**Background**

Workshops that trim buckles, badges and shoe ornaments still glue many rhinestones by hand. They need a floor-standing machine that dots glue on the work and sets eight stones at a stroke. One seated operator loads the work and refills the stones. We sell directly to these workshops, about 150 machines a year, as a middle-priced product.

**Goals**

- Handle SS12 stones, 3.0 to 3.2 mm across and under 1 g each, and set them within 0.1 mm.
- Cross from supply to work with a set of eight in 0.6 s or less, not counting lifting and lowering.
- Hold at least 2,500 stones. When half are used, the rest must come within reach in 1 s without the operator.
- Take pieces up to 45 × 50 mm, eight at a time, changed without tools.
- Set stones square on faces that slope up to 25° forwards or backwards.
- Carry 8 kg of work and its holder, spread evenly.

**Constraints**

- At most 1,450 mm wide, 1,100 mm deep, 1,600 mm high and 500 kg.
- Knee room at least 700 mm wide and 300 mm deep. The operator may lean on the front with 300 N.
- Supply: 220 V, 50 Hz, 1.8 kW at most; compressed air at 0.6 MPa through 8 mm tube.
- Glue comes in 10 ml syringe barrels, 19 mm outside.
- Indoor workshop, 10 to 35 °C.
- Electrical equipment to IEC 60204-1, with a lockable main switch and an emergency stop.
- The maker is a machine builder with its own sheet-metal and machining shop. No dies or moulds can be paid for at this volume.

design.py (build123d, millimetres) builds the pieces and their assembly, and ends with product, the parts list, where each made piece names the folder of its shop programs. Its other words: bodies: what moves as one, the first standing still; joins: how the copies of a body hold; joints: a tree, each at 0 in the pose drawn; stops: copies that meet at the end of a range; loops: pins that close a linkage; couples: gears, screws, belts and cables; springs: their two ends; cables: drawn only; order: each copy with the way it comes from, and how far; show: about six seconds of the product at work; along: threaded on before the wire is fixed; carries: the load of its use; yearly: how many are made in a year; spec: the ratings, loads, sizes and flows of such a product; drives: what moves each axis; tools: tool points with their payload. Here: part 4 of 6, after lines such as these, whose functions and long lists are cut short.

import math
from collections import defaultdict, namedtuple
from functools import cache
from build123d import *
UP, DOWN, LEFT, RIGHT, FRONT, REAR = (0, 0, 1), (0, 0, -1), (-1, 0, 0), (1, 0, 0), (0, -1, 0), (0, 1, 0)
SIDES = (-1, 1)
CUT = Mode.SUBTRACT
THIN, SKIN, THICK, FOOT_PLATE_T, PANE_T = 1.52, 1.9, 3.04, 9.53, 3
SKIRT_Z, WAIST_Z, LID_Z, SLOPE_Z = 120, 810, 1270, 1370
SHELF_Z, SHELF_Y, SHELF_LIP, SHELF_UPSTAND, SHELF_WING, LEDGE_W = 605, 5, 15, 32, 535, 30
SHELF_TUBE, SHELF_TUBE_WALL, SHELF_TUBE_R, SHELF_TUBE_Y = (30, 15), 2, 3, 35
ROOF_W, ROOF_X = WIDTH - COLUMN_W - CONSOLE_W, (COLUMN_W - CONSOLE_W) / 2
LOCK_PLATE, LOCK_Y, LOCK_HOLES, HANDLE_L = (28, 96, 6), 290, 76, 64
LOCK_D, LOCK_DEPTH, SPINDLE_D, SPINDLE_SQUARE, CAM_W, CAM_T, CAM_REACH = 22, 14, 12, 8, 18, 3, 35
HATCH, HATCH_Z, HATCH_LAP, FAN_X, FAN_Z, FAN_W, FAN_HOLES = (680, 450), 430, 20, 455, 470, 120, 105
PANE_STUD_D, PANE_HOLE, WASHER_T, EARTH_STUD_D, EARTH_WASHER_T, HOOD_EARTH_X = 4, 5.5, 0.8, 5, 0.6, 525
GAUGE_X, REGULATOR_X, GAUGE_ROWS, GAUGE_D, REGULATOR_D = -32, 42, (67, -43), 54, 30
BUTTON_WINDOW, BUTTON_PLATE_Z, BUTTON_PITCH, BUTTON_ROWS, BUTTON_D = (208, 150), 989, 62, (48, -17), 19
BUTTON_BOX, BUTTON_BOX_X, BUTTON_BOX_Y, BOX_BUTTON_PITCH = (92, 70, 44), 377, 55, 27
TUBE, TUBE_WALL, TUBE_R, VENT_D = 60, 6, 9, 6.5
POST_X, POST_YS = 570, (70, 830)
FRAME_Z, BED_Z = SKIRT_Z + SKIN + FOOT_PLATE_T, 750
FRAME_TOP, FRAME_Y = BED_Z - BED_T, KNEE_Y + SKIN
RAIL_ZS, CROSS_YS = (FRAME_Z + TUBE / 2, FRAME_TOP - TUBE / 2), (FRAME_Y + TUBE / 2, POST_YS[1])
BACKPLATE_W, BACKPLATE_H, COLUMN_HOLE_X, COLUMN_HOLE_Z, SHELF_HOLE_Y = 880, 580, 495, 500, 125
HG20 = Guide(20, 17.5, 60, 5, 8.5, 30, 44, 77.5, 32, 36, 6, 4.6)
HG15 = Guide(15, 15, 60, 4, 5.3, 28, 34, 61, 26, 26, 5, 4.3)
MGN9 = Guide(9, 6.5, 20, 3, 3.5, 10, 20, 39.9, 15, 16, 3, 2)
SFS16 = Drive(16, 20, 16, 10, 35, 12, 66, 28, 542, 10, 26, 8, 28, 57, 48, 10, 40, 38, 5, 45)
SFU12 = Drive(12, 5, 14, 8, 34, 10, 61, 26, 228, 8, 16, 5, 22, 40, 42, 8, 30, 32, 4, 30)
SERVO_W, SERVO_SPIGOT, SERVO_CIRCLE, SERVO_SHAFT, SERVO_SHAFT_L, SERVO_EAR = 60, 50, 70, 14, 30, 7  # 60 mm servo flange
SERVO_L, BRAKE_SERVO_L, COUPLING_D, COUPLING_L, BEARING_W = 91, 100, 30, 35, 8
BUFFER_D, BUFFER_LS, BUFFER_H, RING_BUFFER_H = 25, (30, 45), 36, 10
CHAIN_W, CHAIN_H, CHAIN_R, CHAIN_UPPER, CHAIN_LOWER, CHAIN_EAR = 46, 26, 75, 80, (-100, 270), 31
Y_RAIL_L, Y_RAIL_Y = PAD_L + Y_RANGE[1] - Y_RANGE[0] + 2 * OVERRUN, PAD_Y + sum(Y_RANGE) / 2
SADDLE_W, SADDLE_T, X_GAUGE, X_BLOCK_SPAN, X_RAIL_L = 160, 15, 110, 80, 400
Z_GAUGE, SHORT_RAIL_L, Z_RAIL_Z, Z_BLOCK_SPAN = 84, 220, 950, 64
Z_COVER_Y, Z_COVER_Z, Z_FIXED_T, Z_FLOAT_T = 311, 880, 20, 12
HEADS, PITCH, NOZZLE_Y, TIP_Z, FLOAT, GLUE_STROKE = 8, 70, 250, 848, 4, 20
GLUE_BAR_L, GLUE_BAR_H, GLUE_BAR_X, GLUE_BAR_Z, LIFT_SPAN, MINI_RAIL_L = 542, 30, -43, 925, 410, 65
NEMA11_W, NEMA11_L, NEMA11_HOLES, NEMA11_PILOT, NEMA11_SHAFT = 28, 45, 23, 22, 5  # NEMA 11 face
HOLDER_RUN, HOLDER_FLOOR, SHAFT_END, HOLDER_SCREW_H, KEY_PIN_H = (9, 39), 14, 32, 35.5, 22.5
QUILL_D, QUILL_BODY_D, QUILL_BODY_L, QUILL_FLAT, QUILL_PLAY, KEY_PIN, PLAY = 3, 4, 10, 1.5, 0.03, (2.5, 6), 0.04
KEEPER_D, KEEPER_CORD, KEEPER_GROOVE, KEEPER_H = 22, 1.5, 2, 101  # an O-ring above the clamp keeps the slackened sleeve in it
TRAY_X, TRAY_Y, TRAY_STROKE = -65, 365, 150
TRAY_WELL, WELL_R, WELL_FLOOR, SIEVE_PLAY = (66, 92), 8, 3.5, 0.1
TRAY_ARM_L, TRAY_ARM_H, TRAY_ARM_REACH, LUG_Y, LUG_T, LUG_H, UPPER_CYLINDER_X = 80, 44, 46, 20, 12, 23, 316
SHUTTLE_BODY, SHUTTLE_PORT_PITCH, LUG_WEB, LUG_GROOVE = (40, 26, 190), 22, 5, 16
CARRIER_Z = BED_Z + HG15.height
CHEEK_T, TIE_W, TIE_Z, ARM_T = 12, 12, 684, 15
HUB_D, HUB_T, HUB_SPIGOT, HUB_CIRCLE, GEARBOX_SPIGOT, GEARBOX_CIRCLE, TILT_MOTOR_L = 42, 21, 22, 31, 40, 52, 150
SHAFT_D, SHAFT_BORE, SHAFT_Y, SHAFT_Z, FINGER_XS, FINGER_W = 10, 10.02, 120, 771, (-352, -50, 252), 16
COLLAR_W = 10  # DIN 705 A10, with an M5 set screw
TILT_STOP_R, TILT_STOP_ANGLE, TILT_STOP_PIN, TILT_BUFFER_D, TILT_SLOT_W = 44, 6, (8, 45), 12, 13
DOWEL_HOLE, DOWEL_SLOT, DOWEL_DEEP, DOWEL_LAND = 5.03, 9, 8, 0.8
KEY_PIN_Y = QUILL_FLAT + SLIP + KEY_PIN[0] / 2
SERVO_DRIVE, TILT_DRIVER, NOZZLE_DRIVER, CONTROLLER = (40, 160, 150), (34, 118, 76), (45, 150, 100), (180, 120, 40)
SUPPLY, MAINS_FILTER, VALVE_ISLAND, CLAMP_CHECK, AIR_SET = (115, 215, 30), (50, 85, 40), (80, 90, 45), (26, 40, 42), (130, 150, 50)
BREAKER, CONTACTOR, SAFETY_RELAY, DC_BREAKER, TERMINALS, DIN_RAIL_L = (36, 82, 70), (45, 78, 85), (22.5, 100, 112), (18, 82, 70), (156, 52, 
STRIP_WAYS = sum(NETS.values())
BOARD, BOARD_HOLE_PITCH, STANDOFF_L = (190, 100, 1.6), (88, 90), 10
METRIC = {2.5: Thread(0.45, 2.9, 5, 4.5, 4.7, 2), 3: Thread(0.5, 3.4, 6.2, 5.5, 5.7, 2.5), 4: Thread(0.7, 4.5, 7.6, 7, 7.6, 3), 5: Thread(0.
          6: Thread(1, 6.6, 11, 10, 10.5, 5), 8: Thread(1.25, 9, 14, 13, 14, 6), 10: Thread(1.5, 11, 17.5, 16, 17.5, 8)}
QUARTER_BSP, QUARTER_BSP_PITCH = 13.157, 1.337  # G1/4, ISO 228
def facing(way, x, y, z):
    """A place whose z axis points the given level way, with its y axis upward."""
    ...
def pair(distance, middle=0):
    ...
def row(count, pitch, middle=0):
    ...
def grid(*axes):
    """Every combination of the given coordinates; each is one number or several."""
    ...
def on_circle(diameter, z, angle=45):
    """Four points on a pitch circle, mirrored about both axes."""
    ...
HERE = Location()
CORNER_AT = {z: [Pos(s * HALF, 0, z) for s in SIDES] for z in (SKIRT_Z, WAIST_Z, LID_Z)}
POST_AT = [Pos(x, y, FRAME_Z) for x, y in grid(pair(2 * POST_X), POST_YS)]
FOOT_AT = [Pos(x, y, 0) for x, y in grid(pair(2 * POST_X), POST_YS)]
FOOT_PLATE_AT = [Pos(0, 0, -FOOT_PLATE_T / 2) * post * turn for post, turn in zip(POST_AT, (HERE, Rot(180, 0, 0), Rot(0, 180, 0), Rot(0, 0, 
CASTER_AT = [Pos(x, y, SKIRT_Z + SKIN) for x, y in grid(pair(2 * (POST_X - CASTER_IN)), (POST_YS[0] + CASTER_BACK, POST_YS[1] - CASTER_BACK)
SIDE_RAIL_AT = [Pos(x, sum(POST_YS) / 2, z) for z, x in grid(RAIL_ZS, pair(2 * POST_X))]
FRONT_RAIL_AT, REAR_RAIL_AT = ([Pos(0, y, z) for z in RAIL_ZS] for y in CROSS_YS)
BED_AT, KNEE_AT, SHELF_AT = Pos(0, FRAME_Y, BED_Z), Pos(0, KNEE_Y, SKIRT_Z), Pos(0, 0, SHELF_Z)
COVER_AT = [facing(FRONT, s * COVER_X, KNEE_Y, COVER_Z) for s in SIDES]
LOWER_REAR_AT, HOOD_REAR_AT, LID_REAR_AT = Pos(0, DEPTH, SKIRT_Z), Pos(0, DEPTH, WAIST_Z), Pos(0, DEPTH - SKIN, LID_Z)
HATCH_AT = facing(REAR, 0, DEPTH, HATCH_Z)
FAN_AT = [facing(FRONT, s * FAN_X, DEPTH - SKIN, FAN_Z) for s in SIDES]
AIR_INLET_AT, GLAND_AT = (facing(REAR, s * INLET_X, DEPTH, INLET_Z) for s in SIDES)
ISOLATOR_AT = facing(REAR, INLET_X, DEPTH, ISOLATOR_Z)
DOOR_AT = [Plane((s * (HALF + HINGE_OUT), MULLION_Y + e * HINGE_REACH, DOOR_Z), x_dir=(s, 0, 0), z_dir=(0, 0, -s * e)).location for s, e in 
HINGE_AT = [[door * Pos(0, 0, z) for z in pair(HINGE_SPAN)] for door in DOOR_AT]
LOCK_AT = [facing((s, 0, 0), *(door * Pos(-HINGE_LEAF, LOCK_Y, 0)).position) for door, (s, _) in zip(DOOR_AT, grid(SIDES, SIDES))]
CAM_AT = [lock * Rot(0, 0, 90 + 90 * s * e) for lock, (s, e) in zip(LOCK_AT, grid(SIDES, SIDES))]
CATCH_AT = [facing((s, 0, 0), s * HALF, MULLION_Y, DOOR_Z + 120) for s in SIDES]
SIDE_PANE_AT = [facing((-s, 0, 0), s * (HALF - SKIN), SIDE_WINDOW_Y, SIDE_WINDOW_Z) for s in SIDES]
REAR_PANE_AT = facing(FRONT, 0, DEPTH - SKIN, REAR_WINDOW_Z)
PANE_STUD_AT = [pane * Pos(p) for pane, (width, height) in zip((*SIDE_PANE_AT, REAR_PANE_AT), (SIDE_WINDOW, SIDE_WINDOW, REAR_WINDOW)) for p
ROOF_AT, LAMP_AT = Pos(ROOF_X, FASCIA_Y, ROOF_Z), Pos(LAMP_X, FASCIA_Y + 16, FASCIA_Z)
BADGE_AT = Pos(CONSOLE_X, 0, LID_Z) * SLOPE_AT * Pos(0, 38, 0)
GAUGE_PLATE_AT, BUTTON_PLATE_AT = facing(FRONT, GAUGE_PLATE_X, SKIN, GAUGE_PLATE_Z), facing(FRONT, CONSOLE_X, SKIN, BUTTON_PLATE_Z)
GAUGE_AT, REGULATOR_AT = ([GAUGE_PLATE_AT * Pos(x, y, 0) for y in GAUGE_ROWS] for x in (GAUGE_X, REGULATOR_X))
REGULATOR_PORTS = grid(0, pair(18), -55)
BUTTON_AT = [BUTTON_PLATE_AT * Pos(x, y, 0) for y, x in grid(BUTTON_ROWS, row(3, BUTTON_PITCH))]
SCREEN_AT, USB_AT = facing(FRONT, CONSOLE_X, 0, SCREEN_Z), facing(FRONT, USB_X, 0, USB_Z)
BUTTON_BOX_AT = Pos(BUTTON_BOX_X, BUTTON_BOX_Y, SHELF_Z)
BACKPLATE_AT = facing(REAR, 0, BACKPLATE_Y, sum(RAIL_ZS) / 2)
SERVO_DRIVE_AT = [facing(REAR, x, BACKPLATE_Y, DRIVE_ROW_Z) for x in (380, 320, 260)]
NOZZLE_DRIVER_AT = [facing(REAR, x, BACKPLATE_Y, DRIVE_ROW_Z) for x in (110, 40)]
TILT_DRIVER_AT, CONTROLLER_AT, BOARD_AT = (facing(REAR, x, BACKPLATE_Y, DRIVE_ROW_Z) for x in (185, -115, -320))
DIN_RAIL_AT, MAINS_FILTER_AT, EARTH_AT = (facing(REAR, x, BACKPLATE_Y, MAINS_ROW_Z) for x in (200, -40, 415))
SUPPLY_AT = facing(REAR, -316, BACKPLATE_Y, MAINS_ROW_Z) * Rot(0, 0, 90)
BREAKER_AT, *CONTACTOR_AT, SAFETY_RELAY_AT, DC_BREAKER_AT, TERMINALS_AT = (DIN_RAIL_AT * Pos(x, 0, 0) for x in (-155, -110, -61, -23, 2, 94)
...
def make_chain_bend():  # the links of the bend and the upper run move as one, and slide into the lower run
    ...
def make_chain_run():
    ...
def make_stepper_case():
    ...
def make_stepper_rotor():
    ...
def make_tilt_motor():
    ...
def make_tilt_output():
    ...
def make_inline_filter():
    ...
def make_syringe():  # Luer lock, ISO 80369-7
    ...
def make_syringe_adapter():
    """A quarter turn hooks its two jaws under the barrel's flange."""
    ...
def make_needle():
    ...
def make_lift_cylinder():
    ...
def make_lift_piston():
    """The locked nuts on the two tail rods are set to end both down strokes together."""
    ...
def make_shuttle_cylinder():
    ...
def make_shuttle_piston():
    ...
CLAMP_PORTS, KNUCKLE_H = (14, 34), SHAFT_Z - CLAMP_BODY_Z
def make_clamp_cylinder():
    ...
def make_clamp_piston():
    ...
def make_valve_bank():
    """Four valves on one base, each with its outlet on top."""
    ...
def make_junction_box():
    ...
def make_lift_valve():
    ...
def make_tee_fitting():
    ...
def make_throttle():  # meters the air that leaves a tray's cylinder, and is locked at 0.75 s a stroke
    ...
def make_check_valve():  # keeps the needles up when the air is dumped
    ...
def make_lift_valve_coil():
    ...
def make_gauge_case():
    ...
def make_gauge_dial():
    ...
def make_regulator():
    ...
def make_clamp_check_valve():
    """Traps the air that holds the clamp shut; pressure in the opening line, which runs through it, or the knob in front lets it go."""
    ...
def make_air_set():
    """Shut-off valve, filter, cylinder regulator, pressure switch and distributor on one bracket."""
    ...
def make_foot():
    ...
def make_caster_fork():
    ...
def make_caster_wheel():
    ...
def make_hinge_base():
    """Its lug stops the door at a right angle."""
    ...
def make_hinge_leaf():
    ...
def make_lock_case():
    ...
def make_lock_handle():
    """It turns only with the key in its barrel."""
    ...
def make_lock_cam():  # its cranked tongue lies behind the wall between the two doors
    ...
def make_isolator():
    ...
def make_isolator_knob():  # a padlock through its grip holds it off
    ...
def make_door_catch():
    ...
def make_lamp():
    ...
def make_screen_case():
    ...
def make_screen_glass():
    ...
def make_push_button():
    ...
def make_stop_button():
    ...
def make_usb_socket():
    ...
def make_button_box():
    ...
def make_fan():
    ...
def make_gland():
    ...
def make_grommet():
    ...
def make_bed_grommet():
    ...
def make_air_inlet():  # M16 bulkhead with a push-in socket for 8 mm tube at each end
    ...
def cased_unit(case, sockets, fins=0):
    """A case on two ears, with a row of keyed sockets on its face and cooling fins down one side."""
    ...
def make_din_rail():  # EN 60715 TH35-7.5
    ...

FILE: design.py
def rail_unit(case, poles):
    """Switchgear whose foot snaps over a TH35 rail."""
    width, height, depth = case
    with BuildPart() as unit:
        block(width, height, (7.5, 0.75 * depth))
        block(width, min(45, height - 20), (7.5, depth))
        for s in SIDES:
            prism("x", outline([(s * y, z) for y, z in ((17.55, 7.5), (17.55, 6.45), (17, 6.45), (18, 3.5), (20, 3.5), (20, 7.5))]), width)
        prism("z", circles(4.5, grid(row(poles, width / poles), pair(height - 10))), (0.75 * depth - 4, depth), CUT)
    return unit.part


def make_wiring_duct():
    with BuildPart() as duct:
        block(820, 40, (0, 40))
        block(820, 36, (2, 40), CUT)
        prism("z", oblongs(10, 44, 0, grid(row(39, 20), 0)), (8, 40), CUT)
        clearance_holes(DUCT_AT, DUCT_SCREWS)
    return duct.part


def make_shaft_collar():
    with BuildPart() as collar:
        add(ring(2 * SHAFT_D, SHAFT_BORE, (0, COLLAR_W)))
        prism("y", circles(5, [(0, COLLAR_W / 2)]), (0, 2 * SHAFT_D), CUT)
    return collar.part


# ---------------------------------------------------------------- Assembly

def copies(piece, places, *offsets):
    return [place * offset * piece for place in places for offset in offsets or [HERE]]


def screws(kind, d, length):
    return copies(make_screw(kind, d, length), SCREW_SEATS[kind, d, length])


def dowels(d, length):
    return copies(dowel(d, length), DOWEL_SEATS[d, length])


if __name__ == "__main__":
    assembly = Compound(children=[
        *copies(make_corner_post(), POST_AT),  # Corner post
        *copies(make_middle_post(), [Pos(x, CROSS_YS[0], sum(RAIL_ZS) / 2) for x in pair(2 * POST_X)]),  # Middle post
        *copies(make_side_rail(), SIDE_RAIL_AT),  # Side rail
        FRONT_RAIL_AT[0] * make_front_sill(),  # Front sill-1
        FRONT_RAIL_AT[1] * make_front_bearer(),  # Front bearer-1
        REAR_RAIL_AT[0] * make_rear_sill(),  # Rear sill-1
        REAR_RAIL_AT[1] * make_rear_bearer(),  # Rear bearer-1
        Pos(0, SHELF_TUBE_Y, SHELF_Z - THIN - SHELF_TUBE[1] / 2) * make_shelf_bearer(),  # Shelf bearer-1
        *copies(make_foot_plate(), FOOT_PLATE_AT),  # Foot plate
        Pos(0, FRAME_Y, FRAME_Z) * make_floor_pan(),  # Floor pan-1
        *copies(make_column_back(), [Pos(s * COLUMN_HOLE_X, FRAME_Y + TUBE_R + SKIN, COLUMN_HOLE_Z) * Rot(0, 0, 90 - 90 * s) for s in SIDES]),  # Column back
        BED_AT * make_bed(),  # Bed-1
        CORNER_AT[SKIRT_Z][0] * make_left_column(),  # Left column-1
        CORNER_AT[SKIRT_Z][0] * make_left_side(),  # Left side-1
        CORNER_AT[LID_Z][0] * make_left_cap(),  # Left cap-1
        CORNER_AT[LID_Z][0] * make_left_cap_side(),  # Left cap side-1
        CORNER_AT[SKIRT_Z][1] * make_right_column(),  # Right column-1
        CORNER_AT[SKIRT_Z][1] * make_right_side(),  # Right side-1
        CORNER_AT[LID_Z][1] * make_right_cap(),  # Right cap-1
        CORNER_AT[LID_Z][1] * make_right_cap_side(),  # Right cap side-1
        LOWER_REAR_AT * make_lower_rear(),  # Lower rear-1
        HATCH_AT * make_rear_hatch(),  # Rear hatch-1
        *copies(make_door(), DOOR_AT),  # Door
        KNEE_AT * make_knee_panel(),  # Knee panel-1
        *copies(make_knee_cover(), COVER_AT),  # Knee cover
        SHELF_AT * make_shelf(),  # Shelf-1
        CORNER_AT[WAIST_Z][0] * make_gauge_column(),  # Gauge column-1
        CORNER_AT[WAIST_Z][1] * make_control_column(),  # Control column-1
        HOOD_REAR_AT * make_hood_rear(),  # Hood rear-1
        REAR_PANE_AT * make_rear_pane(),  # Rear pane-1
        *copies(make_side_pane(), SIDE_PANE_AT),  # Side pane
        REAR_PANE_AT * make_window_frame(),  # Window frame-1
        *copies(make_cap_cheek(), [Pos(x, 0, LID_Z) for x in pair(ROOF_W + SKIN, ROOF_X)]),  # Cap cheek
        ROOF_AT * make_roof(),  # Roof-1
        LID_REAR_AT * make_lid_rear(),  # Lid rear-1
        BADGE_AT * make_badge_plate(),  # Badge plate-1
        GAUGE_PLATE_AT * make_gauge_plate(),  # Gauge plate-1
        BUTTON_PLATE_AT * make_button_plate(),  # Button plate-1
        BACKPLATE_AT * make_backplate(),  # Backplate-1
        BOARD_AT * Pos(0, 0, STANDOFF_L - SKIN) * make_valve_board(),  # Valve board-1
        *copies(make_motor_plate(), DRIVE_AT),  # Motor plate
        *copies(make_fixed_block(), FIXED_AT),  # Fixed block
        *copies(make_float_block(), FLOAT_AT),  # Float block
        NUT_AT[0] * make_y_nut_housing(),  # Y nut housing-1
        NUT_AT[1] * make_x_nut_housing(),  # X nut housing-1
        BEAM_AT * make_beam(),  # Beam-1
        SADDLE_AT * make_saddle(),  # Saddle-1
        UPRIGHT_AT * make_upright(),  # Upright-1
        *copies(make_gusset(), GUSSET_AT),  # Gusset
        Z_BACK_AT * make_z_back(),  # Z back-1
        Z_TOP_AT * make_z_top(),  # Z top-1
        Z_FIXED_AT * make_z_fixed_block(),  # Z fixed block-1
        Z_FLOAT_AT * make_z_float_block(),  # Z float block-1
        CARRIAGE_AT * make_z_carriage(),  # Z carriage-1
        Z_PLATE_AT * make_z_plate(),  # Z plate-1
        HEAD_BAR_AT * make_head_bar(),  # Head bar-1
        *copies(make_lift_bracket(), LIFT_AT),  # Lift bracket
        *copies(make_nozzle_bracket(), STEPPER_AT),  # Nozzle bracket
        CARRIER_AT[0] * make_lower_carrier(),  # Lower carrier-1
        CARRIER_AT[1] * make_upper_carrier(),  # Upper carrier-1
        TRAY_ARM_AT[0] * make_left_tray_arm(),  # Left tray arm-1
        TRAY_ARM_AT[1] * make_right_tray_arm(),  # Right tray arm-1
        *copies(make_tray_lug(), [LUG_AT, UPPER_LUG_AT]),  # Tray lug
        TABLE_AT * make_table(),  # Table-1
        TIE_AT * make_tie_bar(),  # Tie bar-1
        *copies(make_clamp_finger(), FINGER_AT),  # Clamp finger
        LEVER_AT * make_clamp_lever(),  # Clamp lever-1
        *copies(make_riser(), RISER_AT),  # Riser
        PAD_AT[0] * make_left_pad(),  # Left pad-1
        PAD_AT[1] * make_right_pad(),  # Right pad-1
        GLUE_BAR_AT * make_glue_bar(),  # Glue bar-1
        *copies(make_sleeve_clamp(), SLEEVE_CLAMP_AT),  # Sleeve clamp
        ARM_AT[0] * make_bearing_arm(),  # Bearing arm-1
        ARM_AT[1] * make_gearbox_arm(),  # Gearbox arm-1
        *copies(make_cheek(), CHEEK_AT),  # Cheek
        *copies(make_syringe_sleeve(), SYRINGE_AT),  # Syringe sleeve
        *copies(make_bearing_cap(), FIXED_AT),  # Bearing cap
        Z_FIXED_AT * make_z_bearing_cap(),  # Z bearing cap-1
        *copies(make_home_flag(), FLAG_AT),  # Home flag
        CHAIN_END_AT[0] * make_y_chain_plate(),  # Y chain plate-1
        CHAIN_END_AT[1] * make_x_chain_bracket(),  # X chain bracket-1
        Z_COVER_AT * make_z_cover(),  # Z cover-1
        GEARBOX_AT * make_tilt_cover(),  # Tilt cover-1
        *copies(make_nozzle_holder(), NOZZLE_AT),  # Nozzle holder
        *copies(make_quill(), NOZZLE_AT),  # Quill
        *copies(make_quill_spring(), NOZZLE_AT, Pos(0, 0, SHAFT_END - SPRING_L)),  # Quill spring
        *copies(make_stone_tray(), TRAY_AT),  # Stone tray
        *copies(make_sieve(), [tray * Pos(x, 0, WELL_FLOOR) for tray in TRAY_AT for x in row(HEADS, PITCH)]),  # Sieve
        FIXTURE_AT * make_fixture(),  # Fixture-1
        HUB_AT[0] * make_trunnion(),  # Trunnion-1
        HUB_AT[1] * make_tilt_hub(),  # Tilt hub-1
        SHAFT_AT * make_clamp_shaft(),  # Clamp shaft-1
        *copies(make_carrier_stop(), CARRIER_STOP_AT),  # Carrier stop
        *copies(guide_rail(HG20, Y_RAIL_L), Y_RAIL_AT),  # Y rail

        *copies(guide_rail(HG20, X_RAIL_L), X_RAIL_AT),  # X rail
        *copies(guide_rail(HG15, SHORT_RAIL_L), Z_RAIL_AT + TRAY_RAIL_AT),  # Short rail
        *copies(guide_rail(MGN9, MINI_RAIL_L), MINI_RAIL_AT),  # Mini rail
        *copies(guide_block(HG20), Y_BLOCK_AT + X_BLOCK_AT),  # Block HG20
        *copies(guide_block(HG15), Z_BLOCK_AT + TRAY_BLOCK_AT),  # Block HG15
        *copies(guide_block(MGN9), MINI_BLOCK_AT),  # Mini block
        *copies(ball_screw(SFS16), DRIVE_AT),  # Ball screw
        *copies(ball_nut(SFS16), NUT_AT),  # Ball nut
        Z_DRIVE_AT * ball_screw(SFU12),  # Z ball screw-1
        CARRIAGE_AT * ball_nut(SFU12),  # Z ball nut-1
        *copies(lock_nut(SFS16), FIXED_AT),  # Lock nut
        Z_FIXED_AT * lock_nut(SFU12),  # Z lock nut-1
        *copies(inner_ring(12, 28, 8), FIXED_AT, HERE, Pos(0, 0, BEARING_W)),  # Thrust inner ring
        *copies(inner_ring(10, 26, 8), [Z_FIXED_AT], HERE, Pos(0, 0, BEARING_W)),  # Z thrust inner ring
        *copies(inner_ring(10, 26, 8), FLOAT_AT),  # Tail inner ring
        Z_FLOAT_AT * inner_ring(8, 16, 5),  # Z tail inner ring-1
        HUB_AT[0] * Pos(0, 0, TRUNNION_L) * inner_ring(12, 28, 8),  # Trunnion inner ring-1
        *copies(outer_ring(12, 28, 8), FIXED_AT, HERE, Pos(0, 0, BEARING_W)),  # Thrust outer ring
        *copies(outer_ring(10, 26, 8), [Z_FIXED_AT], HERE, Pos(0, 0, BEARING_W)),  # Z thrust outer ring
        *copies(outer_ring(10, 26, 8), FLOAT_AT),  # Tail outer ring
        Z_FLOAT_AT * outer_ring(8, 16, 5),  # Z tail outer ring-1
        HUB_AT[0] * Pos(0, 0, TRUNNION_L) * outer_ring(12, 28, 8),  # Trunnion outer ring-1
        *copies(make_e_clip(), FLOAT_AT, Pos(0, 0, SFS16.tail_w + 0.12)),  # E-clip
        *copies(coupling(SFS16), DRIVE_AT, Pos(0, 0, SFS16.coupling)),  # Coupling
        Z_DRIVE_AT * Pos(0, 0, SFU12.coupling) * coupling(SFU12),  # Z coupling-1
        *copies(servo_case(SERVO_L), DRIVE_AT),  # Servo case
        *copies(make_servo_rotor(), DRIVE_AT),  # Servo rotor
        Z_DRIVE_AT * Rot(0, 0, 90) * servo_case(BRAKE_SERVO_L),  # Z servo case-1
        Z_DRIVE_AT * make_servo_rotor(),  # Z servo rotor-1
        *copies(buffer(BUFFER_LS[0]), Y_BUFFER_AT),  # Y buffer
        *copies(buffer(BUFFER_LS[1]), X_BUFFER_AT),  # X buffer
        *copies(ring(22, 13, (0, RING_BUFFER_H)), [Z_FIXED_AT * Pos(0, 0, Z_FIXED_T), Z_FLOAT_AT * Pos(0, 0, -1 - RING_BUFFER_H)]),  # Ring buffer
        *copies(make_home_sensor(), SENSOR_AT),  # Home sensor
        *copies(make_home_sensor(), LIMIT_AT),  # Limit sensor
        *copies(make_chain_bend(), CHAIN_AT),  # Chain bend
        *copies(make_chain_run(), CHAIN_AT),  # Chain run
        *copies(make_stepper_case(), STEPPER_AT),  # Stepper case
        *copies(make_stepper_rotor(), STEPPER_AT),  # Stepper rotor
        GEARBOX_AT * make_tilt_motor(),  # Tilt motor-1
        GEARBOX_AT * make_tilt_output(),  # Tilt output-1
        *copies(make_inline_filter(), STEPPER_AT, Pos(0, 0, NEMA11_L)),  # Inline filter
        *copies(make_syringe(), SYRINGE_AT),  # Syringe
        *copies(make_syringe_adapter(), SYRINGE_AT),  # Syringe adapter
        *copies(make_needle(), SYRINGE_AT),  # Needle
        *copies(Torus((KEEPER_D + KEEPER_CORD) / 2, KEEPER_CORD / 2), SYRINGE_AT, Pos(0, 0, KEEPER_H)),  # Sleeve keeper
        *copies(make_lift_cylinder(), LIFT_AT),  # Lift cylinder
        *copies(make_lift_piston(), LIFT_AT),  # Lift piston
        *copies(nut(5, 8, 2.5), LIFT_AT, Pos(0, 0, -LIFT_REACH)),  # Rod nut
        *copies(make_shuttle_cylinder(), SHUTTLE_AT),  # Shuttle cylinder
        *copies(make_shuttle_piston(), [SHUTTLE_AT[0] * Pos(0, 0, TRAY_STROKE), SHUTTLE_AT[1]]),  # Shuttle piston
        *copies(nut(6, 10, 5.2), [LUG_AT, UPPER_LUG_AT], facing(FRONT, 0, LUG_T - LUG_WEB, SHUTTLE_Z - CARRIER_Z)),  # Shuttle nut
        *copies(make_throttle(), THROTTLE_AT),  # Throttle
        CLAMP_CYLINDER_AT * make_clamp_cylinder(),  # Clamp cylinder-1
        CLAMP_CYLINDER_AT * make_clamp_piston(),  # Clamp piston-1
        *copies(make_valve_bank(), EJECTOR_AT),  # Ejector bank
        *copies(make_valve_bank(), GLUE_VALVE_AT),  # Glue valve bank
        JUNCTION_AT * make_junction_box(),  # Junction box-1
        LIFT_VALVE_AT * make_lift_valve(),  # Lift valve-1
        LIFT_VALVE_AT * make_lift_valve_coil(),  # Lift valve coil-1
        *copies(make_tee_fitting(), TEE_AT),  # Tee fitting
        CHECK_VALVE_AT * make_check_valve(),  # Check valve-1
        *copies(make_gauge_case(), GAUGE_AT),  # Gauge case
        *copies(make_gauge_dial(), GAUGE_AT),  # Gauge dial
        *copies(make_regulator(), REGULATOR_AT),  # Regulator
        *copies(round_part([(4, 7), (QUARTER_BSP, 7), (QUARTER_BSP, 0), (16, 0), (16, -5), (12, -5), (12, -14), (6, -14), (6, 0), (4, 0)]), [regulator * Pos(port) for regulator in REGULATOR_AT for port in REGULATOR_PORTS]),  # Tube fitting
        *copies(ring(39, REGULATOR_D, (0, 7)), REGULATOR_AT),  # Regulator ring
        AIR_SET_AT * make_air_set(),  # Air set-1
        VALVE_ISLAND_AT * cased_unit(VALVE_ISLAND, 3),  # Valve island-1
        CLAMP_CHECK_AT * make_clamp_check_valve(),  # Clamp check valve-1
        AIR_INLET_AT * make_air_inlet(),  # Air inlet-1
        *copies(make_grommet(), GROMMET_AT),  # Grommet
        *copies(make_bed_grommet(), BED_HOLE_AT),  # Bed grommet
        GLAND_AT * make_gland(),  # Gland-1
        *copies(nut(16, 22, 4), [AIR_INLET_AT, GLAND_AT], Pos(0, 0, -SKIN - 4)),  # Bulkhead nut
        *copies(make_foot(), FOOT_AT),  # Foot
        *copies(round_part([(0, 0), (118, 0), (120, 8), (0, 8)]), FOOT_AT),  # Foot pad
        *copies(nut(24, 36, 21.5), FOOT_AT, Pos(0, 0, 49)),  # Foot nut
        *copies(nut(24, 36, 30), FOOT_AT, Pos(0, 0, SKIRT_Z + SKIN - 30) * Rot(0, 0, 30)),  # Weld nut
        *copies(make_caster_fork(), CASTER_AT),  # Caster fork
        *copies(make_caster_wheel(), CASTER_AT),  # Caster wheel
        *copies(make_hinge_base(), sum(HINGE_AT, [])),  # Hinge base
        *copies(make_hinge_leaf(), sum(HINGE_AT, [])),  # Hinge leaf
        *copies(make_lock_case(), LOCK_AT),  # Lock case
        *copies(make_lock_handle(), LOCK_AT),  # Lock handle
        *copies(make_lock_cam(), CAM_AT),  # Lock cam
        ISOLATOR_AT * make_isolator(),  # Isolator-1
        ISOLATOR_AT * make_isolator_knob(),  # Isolator knob-1
        *copies(make_door_catch(), CATCH_AT),  # Door catch
        LAMP_AT * make_lamp(),  # Lamp-1
        SCREEN_AT * make_screen_case(),  # Screen case-1
        SCREEN_AT * make_screen_glass(),  # Screen glass-1
        BUTTON_AT[0] * make_push_button(),  # Tray button-1
        BUTTON_AT[1] * make_stop_button(),  # Stop button-1
        BUTTON_AT[2] * make_push_button(),  # Power button-1
        BUTTON_AT[3] * make_push_button(),  # Start button-1
        BUTTON_AT[4] * make_push_button(),  # Reset button-1
        BUTTON_AT[5] * make_push_button(),  # Glue button-1
        *copies(nut(BUTTON_D, 22, 3), BUTTON_AT, Pos(0, 0, -THICK - 3)),  # Button ring
        USB_AT * make_usb_socket(),  # USB socket-1
        BUTTON_BOX_AT * make_button_box(),  # Button box-1
        *copies(round_part([(0, 0), (24, 0), (24, 4), (19, 4), (18, 7), (0, 7)]), [BUTTON_BOX_AT * Pos(x, 0, BUTTON_BOX[2]) for x in row(3, BOX_BUTTON_PITCH)]),  # Box button
        *copies(make_fan(), FAN_AT),  # Fan
        *copies(cased_unit(SERVO_DRIVE, 4, 9), SERVO_DRIVE_AT),  # Servo drive
        TILT_DRIVER_AT * cased_unit(TILT_DRIVER, 3, 5),  # Tilt driver-1
        *copies(cased_unit(NOZZLE_DRIVER, 4, 7), NOZZLE_DRIVER_AT),  # Nozzle driver
        CONTROLLER_AT * cased_unit(CONTROLLER, 3),  # Controller-1
        SUPPLY_AT * cased_unit(SUPPLY, 2),  # Power supply-1
        MAINS_FILTER_AT * cased_unit(MAINS_FILTER, 2),  # Mains filter-1
        DIN_RAIL_AT * make_din_rail(),  # DIN rail-1
        BREAKER_AT * rail_unit(BREAKER, 2),  # Breaker-1
        *copies(rail_unit(CONTACTOR, 5), CONTACTOR_AT),  # Contactor
        SAFETY_RELAY_AT * rail_unit(SAFETY_RELAY, 4),  # Safety relay-1
        DC_BREAKER_AT * rail_unit(DC_BREAKER, 1),  # Control breaker-1
        TERMINALS_AT * rail_unit(TERMINALS, STRIP_WAYS),  # Terminal strip-1
        DUCT_AT * make_wiring_duct(),  # Wiring duct-1
        *copies(ring(4.2, 3, (0, STANDOFF_L)), [BOARD_AT * Pos(*p, -SKIN) for p in BOARD_HOLES]),  # Standoff
        *copies(clinch_nut(3), NUT_SEATS[3]),  # Clinch nut M3
        *copies(clinch_nut(4), NUT_SEATS[4]),  # Clinch nut M4
        *copies(clinch_stud(PANE_STUD_D, 12), PANE_STUD_AT, Pos(0, 0, -SKIN)),  # Pane stud
        *copies(ring(9, 4.3, (0, WASHER_T)), PANE_STUD_AT[:12], Pos(0, 0, PANE_T)),  # Pane washer
        *copies(make_pane_nut(), [stud * Pos(0, 0, PANE_T + (WASHER_T if k < 12 else SKIN)) for k, stud in enumerate(PANE_STUD_AT)]),  # Pane nut
        *copies(clinch_stud(EARTH_STUD_D, 15), EARTH_STUD_AT, Pos(0, 0, -SKIN)),  # Earth stud
        *copies(ring(10, 5.3, (0, EARTH_WASHER_T)), EARTH_STUD_AT + EARTH_SCREW_AT),  # Earth washer
        *copies(nut(EARTH_STUD_D, 8, 4.7), EARTH_STUD_AT, Pos(0, 0, EARTH_WASHER_T)),  # Earth nut
        *copies(dowel(*KEY_PIN), NOZZLE_AT, facing(RIGHT, -KEY_PIN[1] / 2, KEY_PIN_Y, KEY_PIN_H)),  # Key pin
        *copies(make_locating_pin(), [tray * Pos(x, y, -DOWEL_DEEP) for tray in TRAY_AT for x, y in TRAY_DOWELS] + [FIXTURE_AT * Pos(x, y, -DOWEL_DEEP) for x, y in FIXTURE_DOWELS]),  # Locating pin
        CLAMP_CYLINDER_AT * facing(LEFT, 4, 0, KNUCKLE_H) * dowel(4, 16),  # Knuckle pin-1
        TILT_FLAG_AT * Pos(0, 0, 8) * dowel(3, 26),  # Tilt flag pin-1
        TILT_STOP_AT * dowel(*TILT_STOP_PIN),  # Tilt stop pin-1
        TILT_STOP_AT * Pos(0, 0, TILT_STOP_PIN[1]) * ring(TILT_BUFFER_D, TILT_STOP_PIN[0], (0, -12)),  # Tilt buffer-1
        *dowels(3, 10),  # Dowel 3x10
        *dowels(4, 12),  # Dowel 4x12
        *dowels(5, 16),  # Dowel 5x16
        *dowels(5, 18),  # Dowel 5x18
        LEVER_AT * Pos(0, 0, -10) * dowel(3, 20),  # Lever pin-1

        *copies(round_part([(SHAFT_D + 0.05, 1), (16, 1), (16, 0), (SHAFT_D + 2, 0), (SHAFT_D + 2, -CHEEK_T), (SHAFT_D + 0.05, -CHEEK_T)]), BUSH_AT),  # Bush
        *copies(make_shaft_collar(), COLLAR_AT),  # Shaft collar
        *screws(BUTTON, 3, 5),  # Button screw M3x5
        *screws(BUTTON, 3, 8),  # Button screw M3x8
        *screws(BUTTON, 4, 6),  # Button screw M4x6
        *screws(BUTTON, 4, 8),  # Button screw M4x8
        *screws(BUTTON, 4, 10),  # Button screw M4x10
        *screws(BUTTON, 4, 16),  # Button screw M4x16
        *screws(BUTTON, 5, 8),  # Button screw M5x8
        *screws(BUTTON, 5, 20),  # Button screw M5x20
        *screws(BUTTON, 6, 12),  # Button screw M6x12
        *screws(CAP, 2.5, 14),  # Cap screw M2.5x14
        *screws(CAP, 3, 4),  # Cap screw M3x4
        *screws(CAP, 3, 8),  # Cap screw M3x8
        *screws(CAP, 3, 10),  # Cap screw M3x10
        *screws(CAP, 3, 12),  # Cap screw M3x12
        *screws(CAP, 3, 25),  # Cap screw M3x25
        *screws(CAP, 4, 6),  # Cap screw M4x6
        *screws(CAP, 4, 10),  # Cap screw M4x10
        *screws(CAP, 4, 12),  # Cap screw M4x12
        *screws(CAP, 4, 16),  # Cap screw M4x16
        *screws(CAP, 4, 20),  # Cap screw M4x20
        *screws(CAP, 4, 25),  # Cap screw M4x25
        *screws(CAP, 4, 30),  # Cap screw M4x30
        *screws(CAP, 4, 35),  # Cap screw M4x35
        *screws(CAP, 5, 14),  # Cap screw M5x14
        *screws(CAP, 5, 16),  # Cap screw M5x16
        *screws(CAP, 5, 20),  # Cap screw M5x20
        *screws(CAP, 6, 10),  # Cap screw M6x10
        *screws(CAP, 6, 20),  # Cap screw M6x20
        *screws(CAP, 6, 30),  # Cap screw M6x30
        *screws(CAP, 6, 35),  # Cap screw M6x35
        *screws(CAP, 8, 35),  # Cap screw M8x35
        *screws(SET, 3, 3),  # Set screw M3x3
        *screws(SET, 5, 5),  # Set screw M5x5
        *screws(SET, 5, 12),  # Set screw M5x12
        *screws(THUMB, 4, 8),  # Thumb screw M4x8
        *screws(THUMB, 4, 12),  # Thumb screw M4x12
    ])


# ---------------------------------------------------------------- Pieces

STEEL, SHEET, STAINLESS, TURNING_STEEL = "mild steel S235", "steel DC01", "stainless steel 304", "free-cutting steel 11SMnPb30"
ALU, ALU_SHEET = "aluminium 6061-T6", "aluminium 5052-H32"
WHITE, BLACK, GREY, BLACKENED = "#dedcd6 paint", "#161616 paint", "#55514f paint", "blackened steel"
BRIGHT, BLACK_ALU, GREY_ALU = "aluminium", "black anodised", "dark grey anodised"
SERVO_400 = "AC servo motor 220 V 400 W, 1.27 N m, 3000 rpm, 17-bit encoder"
SERVO_200 = "AC servo motor 220 V 200 W, 0.64 N m, 3000 rpm, 17-bit encoder, 24 V spring brake"
STEPPER = "hollow-shaft stepper motor NEMA 11, 0.1 N m, 0.7 A, with rotary air seal"
TILT_UNIT = "stepper motor 1.2 N m, 3 A, with 10:1 planetary gearbox, keyed shaft and 24 V spring brake"
SYRINGE = "dispensing syringe 10 ml, 19 mm outside, with air adapter and 22 gauge needle"
LIFT_UNIT = "round air cylinder 16 x 20, adjustable stroke, with throttles and reed switches"
SHUTTLE_UNIT = "free-mount air cylinder 20 x 150, cushioned, with rear ports and reed switches"
CLAMP_UNIT = "free-mount air cylinder 16 x 10 with rod knuckle and reed switch"
DOOR_LOCK = "quarter-turn cabinet handle lock with key and detents, 22 mm body, 8 mm square spindle"
ISOLATOR = "rotary main switch 2-pole 230 V 20 A, padlockable, with shrouded terminals"


def made(folder, material, finish):
    return {"folder": folder, "material": material, "finish": finish}


def bought(name, finish, grams, threads=(), **more):
    return {"bought": name, "finish": finish, "grams": grams, **({"threads": threads} if threads else {}), **more}


def male(d, pitch, start, end):
    return [{"male": True, "d": d, "pitch": pitch, "from": [0, 0, start], "to": [0, 0, end]}]


def female(d, mouths, way, depth, pitch=None):
    return [{"male": False, "d": d, "pitch": pitch or METRIC[d].pitch, "from": mouth, "to": tuple(Vector(mouth) + Vector(way) * depth)} for mouth in mouths]


def block_threads(guide):
    return female(guide.screw, grid(pair(guide.along), pair(guide.across), guide.height), DOWN, guide.thread)


def stock_screw(kind, d, length):
    if kind == THUMB:
        return bought(f"knurled thumb screw M{d}x{length}", BLACKENED, 3, male(d, METRIC[d].pitch, 0, -length))
    return {"bought": f"{STANDARD[kind]} M{d}x{length}", "finish": "stainless steel" if kind == BUTTON else BLACKENED}


PIECES = {
    "Corner post": made("corner_post", STEEL, WHITE),
    "Middle post": made("middle_post", STEEL, WHITE),
    "Side rail": made("side_rail", STEEL, WHITE),
    "Front sill": made("front_sill", STEEL, WHITE),
    "Front bearer": made("front_bearer", STEEL, WHITE),
    "Rear sill": made("rear_sill", STEEL, WHITE),
    "Rear bearer": made("rear_bearer", STEEL, WHITE),
    "Shelf bearer": made("shelf_bearer", STEEL, WHITE),
    "Foot plate": made("foot_plate", STEEL, WHITE),
    "Floor pan": made("floor_pan", SHEET, WHITE),
    "Column back": made("column_back", SHEET, WHITE),
    "Bed": made("bed", STEEL, WHITE),
    "Left column": made("left_column", SHEET, WHITE),
    "Left side": made("left_side", SHEET, WHITE),
    "Left cap": made("left_cap", SHEET, WHITE),
    "Left cap side": made("left_cap_side", SHEET, WHITE),
    "Right column": made("right_column", SHEET, WHITE),
    "Right side": made("right_side", SHEET, WHITE),
    "Right cap": made("right_cap", SHEET, WHITE),
    "Right cap side": made("right_cap_side", SHEET, WHITE),
    "Lower rear": made("lower_rear", SHEET, WHITE),
    "Rear hatch": made("rear_hatch", SHEET, WHITE),
    "Door": made("door", SHEET, BLACK),
    "Knee panel": made("knee_panel", SHEET, WHITE),
    "Knee cover": made("knee_cover", SHEET, BLACK),
    "Shelf": made("shelf", STAINLESS, "stainless steel"),
    "Gauge column": made("gauge_column", SHEET, WHITE),
    "Control column": made("control_column", SHEET, WHITE),
    "Hood rear": made("hood_rear", SHEET, WHITE),
    "Rear pane": made("rear_pane", "acrylic", "#4a423e plastic"),
    "Side pane": made("side_pane", "acrylic", "#6f7674 plastic"),
    "Window frame": made("window_frame", SHEET, WHITE),
    "Cap cheek": made("cap_cheek", SHEET, WHITE),
    "Roof": made("roof", SHEET, WHITE),
    "Lid rear": made("lid_rear", SHEET, WHITE),
    "Badge plate": made("badge_plate", SHEET, BLACK),
    "Gauge plate": made("gauge_plate", ALU_SHEET, GREY),
    "Button plate": made("button_plate", ALU_SHEET, GREY),
    "Backplate": made("backplate", "galvanised steel DX51D", "zinc steel"),
    "Valve board": made("valve_board", "FR4", "green plastic"),
    "Motor plate": made("motor_plate", ALU, BRIGHT),
    "Fixed block": made("fixed_block", ALU, BLACK_ALU),
    "Float block": made("float_block", ALU, BRIGHT),
    "Y nut housing": made("y_nut_housing", ALU, BRIGHT),
    "X nut housing": made("x_nut_housing", ALU, BRIGHT),
    "Beam": made("beam", ALU, BRIGHT),
    "Saddle": made("saddle", ALU, BRIGHT),
    "Upright": made("upright", ALU, BRIGHT),
    "Gusset": made("gusset", ALU, BRIGHT),
    "Z back": made("z_back", ALU, BRIGHT),
    "Z top": made("z_top", ALU, BRIGHT),
    "Z fixed block": made("z_fixed_block", ALU, BRIGHT),
    "Z float block": made("z_float_block", ALU, BRIGHT),
    "Z carriage": made("z_carriage", ALU, BRIGHT),
    "Z plate": made("z_plate", ALU, BRIGHT),
    "Head bar": made("head_bar", ALU, BRIGHT),
    "Lift bracket": made("lift_bracket", ALU, BRIGHT),
    "Nozzle bracket": made("nozzle_bracket", ALU, BRIGHT),
    "Lower carrier": made("lower_carrier", ALU, BRIGHT),
    "Upper carrier": made("upper_carrier", ALU, BRIGHT),
    "Left tray arm": made("left_tray_arm", ALU, BRIGHT),
    "Right tray arm": made("right_tray_arm", ALU, BRIGHT),
    "Tray lug": made("tray_lug", ALU, BRIGHT),
    "Table": made("table", ALU, BRIGHT),
    "Tie bar": made("tie_bar", ALU, BRIGHT),
    "Clamp finger": made("clamp_finger", ALU, BRIGHT),
    "Clamp lever": made("clamp_lever", ALU, BRIGHT),
    "Riser": made("riser", ALU, BLACK_ALU),
    "Left pad": made("left_pad", ALU, BLACK_ALU),
    "Right pad": made("right_pad", ALU, BLACK_ALU),
    "Glue bar": made("glue_bar", ALU, BLACK_ALU),
    "Sleeve clamp": made("sleeve_clamp", ALU, BLACK_ALU),
    "Bearing arm": made("bearing_arm", ALU, BLACK_ALU),
    "Gearbox arm": made("gearbox_arm", ALU, BLACK_ALU),
    "Cheek": made("cheek", ALU, GREY_ALU),
    "Syringe sleeve": made("syringe_sleeve", ALU, GREY_ALU),
    "Bearing cap": made("bearing_cap", STEEL, BLACKENED),
    "Z bearing cap": made("z_bearing_cap", STEEL, BLACKENED),
    "Home flag": made("home_flag", STAINLESS, "stainless steel"),
    "Y chain plate": made("y_chain_plate", ALU_SHEET, BRIGHT),
    "X chain bracket": made("x_chain_bracket", ALU_SHEET, BRIGHT),
    "Z cover": made("z_cover", SHEET, WHITE),
    "Tilt cover": made("tilt_cover", SHEET, WHITE),
    "Nozzle holder": made("nozzle_holder", "brass C360", "brass"),
    "Quill": made("quill", "stainless steel 303", "stainless steel"),
    "Quill spring": made("quill_spring", STAINLESS, "stainless steel"),
    "Stone tray": made("stone_tray", ALU, GREY_ALU),
    "Sieve": made("sieve", ALU_SHEET, GREY_ALU),
    "Fixture": made("fixture", ALU, BRIGHT),
    "Trunnion": made("trunnion", TURNING_STEEL, BLACKENED),
    "Tilt hub": made("tilt_hub", TURNING_STEEL, BLACKENED),
    "Clamp shaft": made("clamp_shaft", "steel C45", "chrome"),
    "Carrier stop": made("carrier_stop", ALU_SHEET, BRIGHT),
    "Y rail": bought("profile rail HGR20 x 630", "steel", 1390),
    "X rail": bought("profile rail HGR20 x 400", "steel", 880),
    "Short rail": bought("profile rail HGR15 x 220", "steel", 320),
    "Mini rail": bought("profile rail MGNR9 x 65", "steel", 25),
    "Block HG20": bought("linear guide ball block HGH20CA", "steel", 300, block_threads(HG20)),
    "Block HG15": bought("linear guide ball block HGH15CA", "steel", 180, block_threads(HG15)),
    "Mini block": bought("linear guide ball block MGN9H", "steel", 26, block_threads(MGN9)),
    "Ball screw": bought("ball screw SFS1620 with nut, ends machined", "steel", 760, male(12, 1, SFS16.end + 17, SFS16.bearing)),
    "Ball nut": bought("ball screw SFS1620 with nut, ends machined", "steel", 210),
    "Z ball screw": bought("ball screw SFU1205 with nut, ends machined", "steel", 150, male(10, 1, SFU12.end + 17, SFU12.bearing)),
    "Z ball nut": bought("ball screw SFU1205 with nut, ends machined", "steel", 120),
    "Lock nut": bought("bearing lock nut M12x1", "blackened steel", 11, female(12, [(0, 0, 0)], DOWN, 9, 1)),
    "Z lock nut": bought("bearing lock nut M10x1", "blackened steel", 9, female(10, [(0, 0, 0)], DOWN, 9, 1)),
    "Thrust inner ring": bought("angular contact ball bearing 7001, 12 x 28 x 8", "steel", 7),
    "Z thrust inner ring": bought("angular contact ball bearing 7000, 10 x 26 x 8", "steel", 6),
    "Tail inner ring": {"bought": "BEARING 6000"},
    "Z tail inner ring": {"bought": "BEARING 688"},
    "Trunnion inner ring": {"bought": "BEARING 6001"},
    "Thrust outer ring": bought("angular contact ball bearing 7001, 12 x 28 x 8", "steel", 14),
    "Z thrust outer ring": bought("angular contact ball bearing 7000, 10 x 26 x 8", "steel", 13),
    "Tail outer ring": {"bought": "BEARING 6000"},
    "Z tail outer ring": {"bought": "BEARING 688"},
    "Trunnion outer ring": {"bought": "BEARING 6001"},
    "E-clip": {"bought": "DIN6799 7"},
    "Coupling": bought("disc coupling with clamp hubs, 30 x 35, bores 14 and 10", "aluminium", 55),
    "Z coupling": bought("disc coupling with clamp hubs, 30 x 35, bores 14 and 8", "aluminium", 57),
    "Servo case": bought(SERVO_400, "black paint", 950),
    "Servo rotor": bought(SERVO_400, "steel", 300),
    "Z servo case": bought(SERVO_200, "dark grey paint", 980),
    "Z servo rotor": bought(SERVO_200, "steel", 270),
    "Y buffer": bought("urethane buffer 25 x 30, 90 Shore A, with M6 stud", "black rubber", 24, male(6, 1, 0, -10)),
    "X buffer": bought("urethane buffer 25 x 45, 90 Shore A, with M6 stud", "black rubber", 33, male(6, 1, 0, -10)),
    "Ring buffer": bought("urethane buffer ring 22 x 13 x 10, self-adhesive", "black rubber", 2),
    "Home sensor": bought("slotted optical sensor 24 V, 5 mm slot", "black plastic", 4),
    "Limit sensor": bought("slotted optical sensor 24 V, 5 mm slot", "black plastic", 4),
    "Chain bend": bought("cable carrier 18 x 41, R75, with steel end brackets", "black plastic", 190, female(4, grid(CHAIN_UPPER - 10, pair(24), CHAIN_TOP), DOWN, 4)),
    "Chain run": bought("cable carrier 18 x 41, R75, with steel end brackets", "black plastic", 60),
    "Stepper case": bought(STEPPER, "black paint", 140, female(2.5, grid(pair(NEMA11_HOLES), pair(NEMA11_HOLES), 0), UP, 5) + female(5, [(0, 0, NEMA11_L)], DOWN, 5)),
    "Stepper rotor": bought(STEPPER, "steel", 40),
    "Tilt motor": bought(TILT_UNIT, "black paint", 1700, female(5, on_circle(GEARBOX_CIRCLE, 0), DOWN, 9) + female(4, grid(10, SERVO_W / 2, (-26, -52)), FRONT, 6)),
    "Tilt output": bought(TILT_UNIT, "steel", 220),
    "Inline filter": bought("inline vacuum filter, M5 to 4 mm push-in", "white plastic", 6, male(5, 0.8, 0, -4)),
    "Syringe": bought(SYRINGE, "white plastic", 6),
    "Syringe adapter": bought(SYRINGE, "#1f7a35 plastic", 6),
    "Needle": bought(SYRINGE, "grey plastic", 0.3),
    "Sleeve keeper": {"bought": "ORING 22x1.5"},
    "Lift cylinder": bought(LIFT_UNIT, "stainless steel", 48, male(10, 1, 0, -8)),
    "Lift piston": bought(LIFT_UNIT, "chrome", 27, male(5, 0.8, -LIFT_REACH + 5, -LIFT_REACH - 10)),
    "Rod nut": {"bought": "ISO4035 M5"},
    "Shuttle cylinder": bought(SHUTTLE_UNIT, "aluminium", 390, female(5, SHUTTLE_PORTS, UP, 6)),
    "Shuttle piston": bought(SHUTTLE_UNIT, "chrome", 80, male(6, 1, SHUTTLE_NOSE, SHUTTLE_NOSE + 11)),
    "Shuttle nut": {"bought": "ISO4032 M6"},
    "Throttle": bought("meter-out speed controller M5, swivel elbow for 4 mm tube, with lock nut", "nickel", 8, male(5, 0.8, 0, -4)),
    "Clamp cylinder": bought(CLAMP_UNIT, "aluminium", 62),
    "Clamp piston": bought(CLAMP_UNIT, "chrome", 20),
    "Ejector bank": bought("manifold of four vacuum ejectors, each with a supply and a blow-off valve 24 V 1 W", "#2f55b0 plastic", 75),
    "Glue valve bank": bought("manifold of four 3/2 solenoid valves 24 V 1 W", "aluminium", 75),
    "Junction box": bought("plug-in distribution box for motor, valve and sensor leads", "white plastic", 45),
    "Lift valve": bought("5/2 solenoid valve M5, 24 V 2.5 W", "aluminium", 70, female(5, grid(0, pair(12), 18), DOWN, 6) + female(5, [(13.5, 0, 7)], LEFT, 6)),
    "Lift valve coil": bought("5/2 solenoid valve M5, 24 V 2.5 W", "black plastic", 45),
    "Tee fitting": bought("swivel run tee M5 for 4 mm tube", "black plastic", 6, male(5, 0.8, 0, -4)),
    "Check valve": bought("push-in check fitting M5 for 6 mm tube", "nickel", 7, male(5, 0.8, 0, -4)),
    "Gauge case": bought("panel pressure gauge 0 to 1 MPa, front flange", "chrome", 110),
    "Gauge dial": bought("panel pressure gauge 0 to 1 MPa, front flange", "white paint", 10),
    "Regulator": bought("pressure regulator G1/4, 0.05 to 0.85 MPa, locking knob", "black plastic", 200, male(REGULATOR_D, 1.5, -THICK, 9) + female(QUARTER_BSP, REGULATOR_PORTS, UP, 10, QUARTER_BSP_PITCH)),
    "Tube fitting": bought("push-in fitting G1/4 for 6 mm tube", "nickel", 14, male(QUARTER_BSP, QUARTER_BSP_PITCH, 0, 7)),
    "Regulator ring": bought("knurled panel ring M30x1.5", "#b5381e plastic", 4, female(REGULATOR_D, [(0, 0, 0)], UP, 7, 1.5)),
    "Air set": bought("air service unit G1/4: 24 V soft-start and dump valve, 5 um filter, regulator, pressure switch, distributor", "grey paint", 750),
    "Valve island": bought("manifold of three 5/2 double-solenoid valves 24 V 2.5 W", "aluminium", 520),
    "Clamp check valve": bought("pilot-operated check valve with pilot tee and hand release, for 4 mm tube, on one bracket", "aluminium", 90),
    "Air inlet": bought("bulkhead push-in union 8 mm, M16x1.5", "nickel", 35, male(16, 1.5, 0, -20)),
    "Grommet": bought("rubber grommet for a 44 mm hole", "black rubber", 5, material="rubber"),
    "Bed grommet": bought("ribbed rubber grommet sleeve for a 50 mm hole", "black rubber", 10, material="rubber"),
    "Gland": {"bought": "GLAND M16"},
    "Bulkhead nut": bought("gland lock nut M16x1.5", "nickel", 6, female(16, [(0, 0, 0)], UP, 4, 1.5)),
    "Foot": bought("levelling foot M24, 120 mm, with rubber pad", "chrome", 2200, male(24, 3, 44, 165)),
    "Foot pad": bought("levelling foot M24, 120 mm, with rubber pad", "black rubber", 110),
    "Foot nut": {"bought": "ISO4032 M24"},
    "Weld nut": bought("steel weld nut M24 x 30", "#dedcd6 paint", 170, female(24, [(0, 0, 0)], UP, 30, 3), material=STEEL),
    "Caster fork": bought("swivel castor 75 mm, 250 kg, plate 50 x 70 holes", "blackened steel", 650),
    "Caster wheel": bought("swivel castor 75 mm, 250 kg, plate 50 x 70 holes", "black plastic", 200),
    "Hinge base": bought("cabinet hinge 40 x 53 with 90 degree stop", "black paint", 32),
    "Hinge leaf": bought("cabinet hinge 40 x 53 with 90 degree stop", "black paint", 22),
    "Lock case": bought(DOOR_LOCK, "chrome", 85, female(4, grid(0, pair(LOCK_HOLES), 0), UP, LOCK_PLATE[2] - 1)),
    "Lock handle": bought(DOOR_LOCK, "chrome", 80, female(6, [(0, 0, 0.2 - LOCK_DEPTH - CAM_T)], UP, 13)),
    "Lock cam": bought("cranked cam 35 mm for an 8 mm square spindle", "zinc steel", 19),
    "Isolator": bought(ISOLATOR, "yellow plastic", 140),
    "Isolator knob": bought(ISOLATOR, "red plastic", 18),
    "Door catch": bought("double magnetic catch 2 x 40 N", "black plastic", 60, female(4, grid(0, pair(16), -SKIN), DOWN, 8)),
    "Lamp": bought("LED batten lamp 24 V 9 W, 600 mm", "white plastic", 160),
    "Screen case": bought("7 inch touchscreen panel 24 V 6 W", "#9c9c9e plastic", 620, female(3, [(*p, 0) for p in SCREEN_HOLES], UP, 4.5)),
    "Screen glass": bought("7 inch touchscreen panel 24 V 6 W", "#d2d4d6 plastic", 40),
    "Tray button": bought("push button 19 mm, 24 V, plain", "stainless steel", 20, male(BUTTON_D, 1, 0, -20)),
    "Stop button": bought("emergency stop button 19 mm, two NC contacts, 24 V", "red plastic", 35, male(BUTTON_D, 1, 0, -20)),
    "Power button": bought("latching push button 19 mm, 24 V 5 A", "stainless steel", 20, male(BUTTON_D, 1, 0, -20)),
    "Start button": bought("push button 19 mm, 24 V, green", "#58c774 plastic", 20, male(BUTTON_D, 1, 0, -20)),
    "Reset button": bought("push button 19 mm, 24 V, yellow", "#d8b020 plastic", 20, male(BUTTON_D, 1, 0, -20)),
    "Glue button": bought("push button 19 mm, 24 V, blue", "#1f8fd0 plastic", 20, male(BUTTON_D, 1, 0, -20)),
    "Button ring": bought("panel nut M19x1", "nickel", 3, female(BUTTON_D, [(0, 0, 0)], UP, 3, 1)),
    "USB socket": bought("panel socket USB A", "black plastic", 12, female(3, grid(pair(30), 0, -SKIN), DOWN, 8)),
    "Button box": bought("control station with three green push buttons, 24 V", "light grey plastic", 160, female(4, grid(pair(50), 0, 0), UP, 8)),
    "Box button": bought("control station with three green push buttons, 24 V", "#2c8a30 plastic", 4),
    "Fan": bought("fan 120 x 25, 24 V 3 W", "black plastic", 150, female(4, grid(pair(FAN_HOLES), pair(FAN_HOLES), 0), UP, 8)),
    "Servo drive": bought("AC servo drive 220 V 400 W, 2.8 A, 9 A peak, with brake output", "dark grey plastic", 850),
    "Tilt driver": bought("stepper driver 24 V 4.2 A, with brake output", "black paint", 280),
    "Nozzle driver": bought("four-axis stepper driver 24 V 4 x 1 A", "black paint", 480),
    "Controller": bought("motion controller, 12 axes, 24 V 10 W, fast NPN outputs", "dark grey paint", 700),
    "Power supply": bought("power supply 220 V to 24 V 14.6 A, 350 W", "aluminium", 760),
    "Mains filter": bought("mains filter 250 V 10 A", "nickel", 240),
    "DIN rail": bought("DIN rail TH35 x 380", "zinc steel", 130),
    "Breaker": bought("circuit breaker 2-pole C10, 230 V, DIN rail clip", "white plastic", 220),
    "Contactor": bought("contactor 3-pole 230 V 18 A with NC mirror contact, 24 V coil, DIN rail clip", "grey plastic", 420),
    "Safety relay": bought("two-channel safety relay 24 V with monitored reset, DIN rail clip", "yellow plastic", 190),
    "Control breaker": bought("circuit breaker 1-pole C4, 24 V, DIN rail clip", "white plastic", 110),
    "Terminal strip": bought("terminal strip, 26 ways with bridges, 400 V 24 A, DIN rail clip", "grey plastic", 240),
    "Wiring duct": bought("slotted wiring duct 40 x 40 x 820", "grey plastic", 200),
    "Standoff": {"bought": "STANDOFF M3x10"},
    "Clinch nut M3": {"bought": "CLINCH M3"},
    "Clinch nut M4": {"bought": "CLINCH M4"},
    "Pane stud": {"bought": "STUD M4x12"},
    "Pane washer": {"bought": "ISO7089 M4"},
    "Pane nut": {"bought": "ISO10511 M4"},
    "Earth stud": {"bought": "STUD M5x15"},
    "Earth washer": bought("toothed lock washer DIN 6798 A5.3", "zinc steel", 0.3),
    "Earth nut": {"bought": "ISO4032 M5"},
    "Key pin": {"bought": "ISO2338 2.5x6"},
    "Locating pin": bought("hardened locating pin 5 m6 x 12 with tapered nose", "steel", 2),
    "Knuckle pin": {"bought": "ISO2338 4x16"},
    "Tilt flag pin": {"bought": "ISO2338 3x26"},
    "Tilt stop pin": {"bought": "ISO2338 8x45"},
    "Tilt buffer": bought("urethane sleeve 12 x 8 x 12, 90 Shore A", "black rubber", 1),
    **{f"Dowel {d}x{length}": {"bought": f"ISO2338 {d}x{length}"} for d, length in DOWEL_SEATS},
    "Lever pin": {"bought": "ISO2338 3x20"},
    "Bush": bought("flanged bronze bush 10 x 12 x 13", "bronze", 4),
    "Shaft collar": bought("shaft collar DIN 705 A10", "blackened steel", 17, female(5, [(0, SHAFT_D, COLLAR_W / 2)], FRONT, 5)),
    **{f"{kind} M{d}x{length}": stock_screw(kind, d, length) for kind, d, length in SCREW_SEATS},
}


# ---------------------------------------------------------------- Order of assembly. Each step also says which body its copies move with.

BODIES, DOWELLED = defaultdict(list, frame=[]), []
STATIONS = range(1, HEADS + 1)


def named(piece, *numbers):
    return [f"{piece}-{n}" for n in numbers or [1]]


def spot(place, x=0, y=0, z=0):
    return tuple(round(v, 3) for v in (place * Pos(x, y, z)).position)


def heading(place, way=UP):
    return tuple(round(v, 4) + 0 for v in (place * Pos(way)).position - place.position)


def on(body, piece, *numbers):
    BODIES[body] += named(piece, *numbers)
    return named(piece, *numbers)


def fixed(piece, *numbers):
    return on("frame", piece, *numbers)


def each(body, piece):
    """One copy at every station, on that station's own body."""
    return [on(f"{body} {k}", piece, k)[0] for k in STATIONS]


def put(names, way=None, travel=60):
    return [{"put": names, **({"from": way, "travel": travel} if way else {})}]


def lead_in(names, *moves):
    """A way in of several straight moves, given from the piece's place outward."""
    return [{"put": names, "path": moves}]


def reach_in(body, pattern, way_out):
    """Screws inside the cabinet; way_out gives, for the side that they are on, the moves that follow their withdrawal."""
    BODIES[body] += pattern.copies
    paths = defaultdict(list)
    for name, place in zip(pattern.copies, pattern.seats):
        paths[(tuple(Vector(heading(place)) * (2 * pattern.length)), *way_out(math.copysign(1, place.position.X)))].append(name)
    return [lead_in(names, *path)[0] for path, names in paths.items()]


def drive_in(body, *patterns):
    """Steps that fit these screws, one for each way that they come from."""
    steps = {}
    for pattern in patterns:
        BODIES[body] += pattern.copies
        for name, place in zip(pattern.copies, pattern.seats):
            step = steps.setdefault(heading(place), {"put": [], "from": heading(place), "travel": 0})
            step["put"].append(name)
            step["travel"] = max(step["travel"], pattern.length + pattern.sunk + 3)
    return list(steps.values())


def press_in(body, piece, *patterns):
    """Steps that press these dowels into a piece."""
    names = [name for pins in patterns for name in pins.copies]
    BODIES[body] += names
    DOWELLED.extend(grid(named(piece), names))
    return [put(pins.copies, heading(pins.seats[0]), pins.length + 3)[0] for pins in patterns]


def aside(name, way, travel, *steps, sidestep=None):
    """Builds a group on the bench, then brings it in; a sidestep lies between its place and that way."""
    coming = lead_in([f"@{name}"], sidestep, tuple(Vector(way) * travel)) if sidestep else put([f"@{name}"], way, travel)
    return [{"group": name, "steps": sum(steps, [])}, *coming]


# What is pressed into each sheet, and the way that it comes from
CLINCHED = defaultdict(dict, {"Backplate-1": dict.fromkeys(named("Standoff", 1, 2, 3, 4, 5, 6), FRONT)})
DOORS, DOOR_WALLS = named("Door", 1, 2, 3, 4), 2 * ["Left side-1"] + 2 * ["Right side-1"]
for pattern, *sheets in (
        *zip(HINGE_SCREWS, DOOR_WALLS), *zip(DOOR_SCREWS, DOORS), (COVER_SCREWS, "Knee panel-1"), *grid([HATCH_SCREWS, ISOLATOR_SCREWS], "Lower rear-1"), (LAMP_SCREWS, "Roof-1"),
        (SHELF_SCREWS, "Left column-1", "Right column-1"), (HOOD_SCREWS, "Left side-1", "Right side-1"), (LID_SCREWS, "Left cap side-1", "Right cap side-1"),
        (BADGE_SCREWS, "Badge plate-1"), (BUTTON_PLATE_SCREWS, "Button plate-1"), *grid([GAUGE_PLATE_SCREWS, GAUGE_SCREWS], "Gauge plate-1"),
        *grid([*CASE_SCREWS, DIN_RAIL_SCREWS, DUCT_SCREWS], "Backplate-1"), *grid([SENSOR_SCREWS[2], SIDE_UNIT_SCREWS], "Z cover-1")):
    for k, (name, place) in enumerate(pattern.nuts.items()):
        CLINCHED[sheets[k * len(sheets) // len(pattern.nuts)]][name] = heading(place)
for piece, places, sheets in (("Pane stud", PANE_STUD_AT, ["Gauge column-1", "Control column-1", "Hood rear-1"]), ("Earth stud", EARTH_STUD_AT, ["Backplate-1", "Hood rear-1", "Lid rear-1", *DOOR_WALLS, *DOORS])):
    for k, place in enumerate(places):
        CLINCHED[sheets[k * len(sheets) // len(places)]][f"{piece}-{k + 1}"] = heading(place, DOWN)


def clinched(piece, number=1, body="frame"):
    """Lays a sheet down and presses its nuts and studs in."""
    sheet, ways = on(body, piece, number), defaultdict(list)
    for name, way in CLINCHED[sheet[0]].items():
        BODIES[body].append(name)
        ways[way].append(name)
    return sum([put(names, way, 18) for way, names in ways.items()], put(sheet))


def panel(piece, way, travel=60, body="frame"):
    return aside(piece.lower(), way, travel, clinched(piece, body=body))


def earth_point(k, *way_out, body="frame"):
    """The toothed washer and the nut of an earth stud."""
    return [lead_in(on(body, piece, k), tuple(Vector(heading(EARTH_STUD_AT[k - 1])) * 100), *way_out)[0] for piece in ("Earth washer", "Earth nut")]


def both_sides(piece, travel=120):
    return put(fixed(piece, 1), LEFT, travel) + put(fixed(piece, 2), RIGHT, travel)
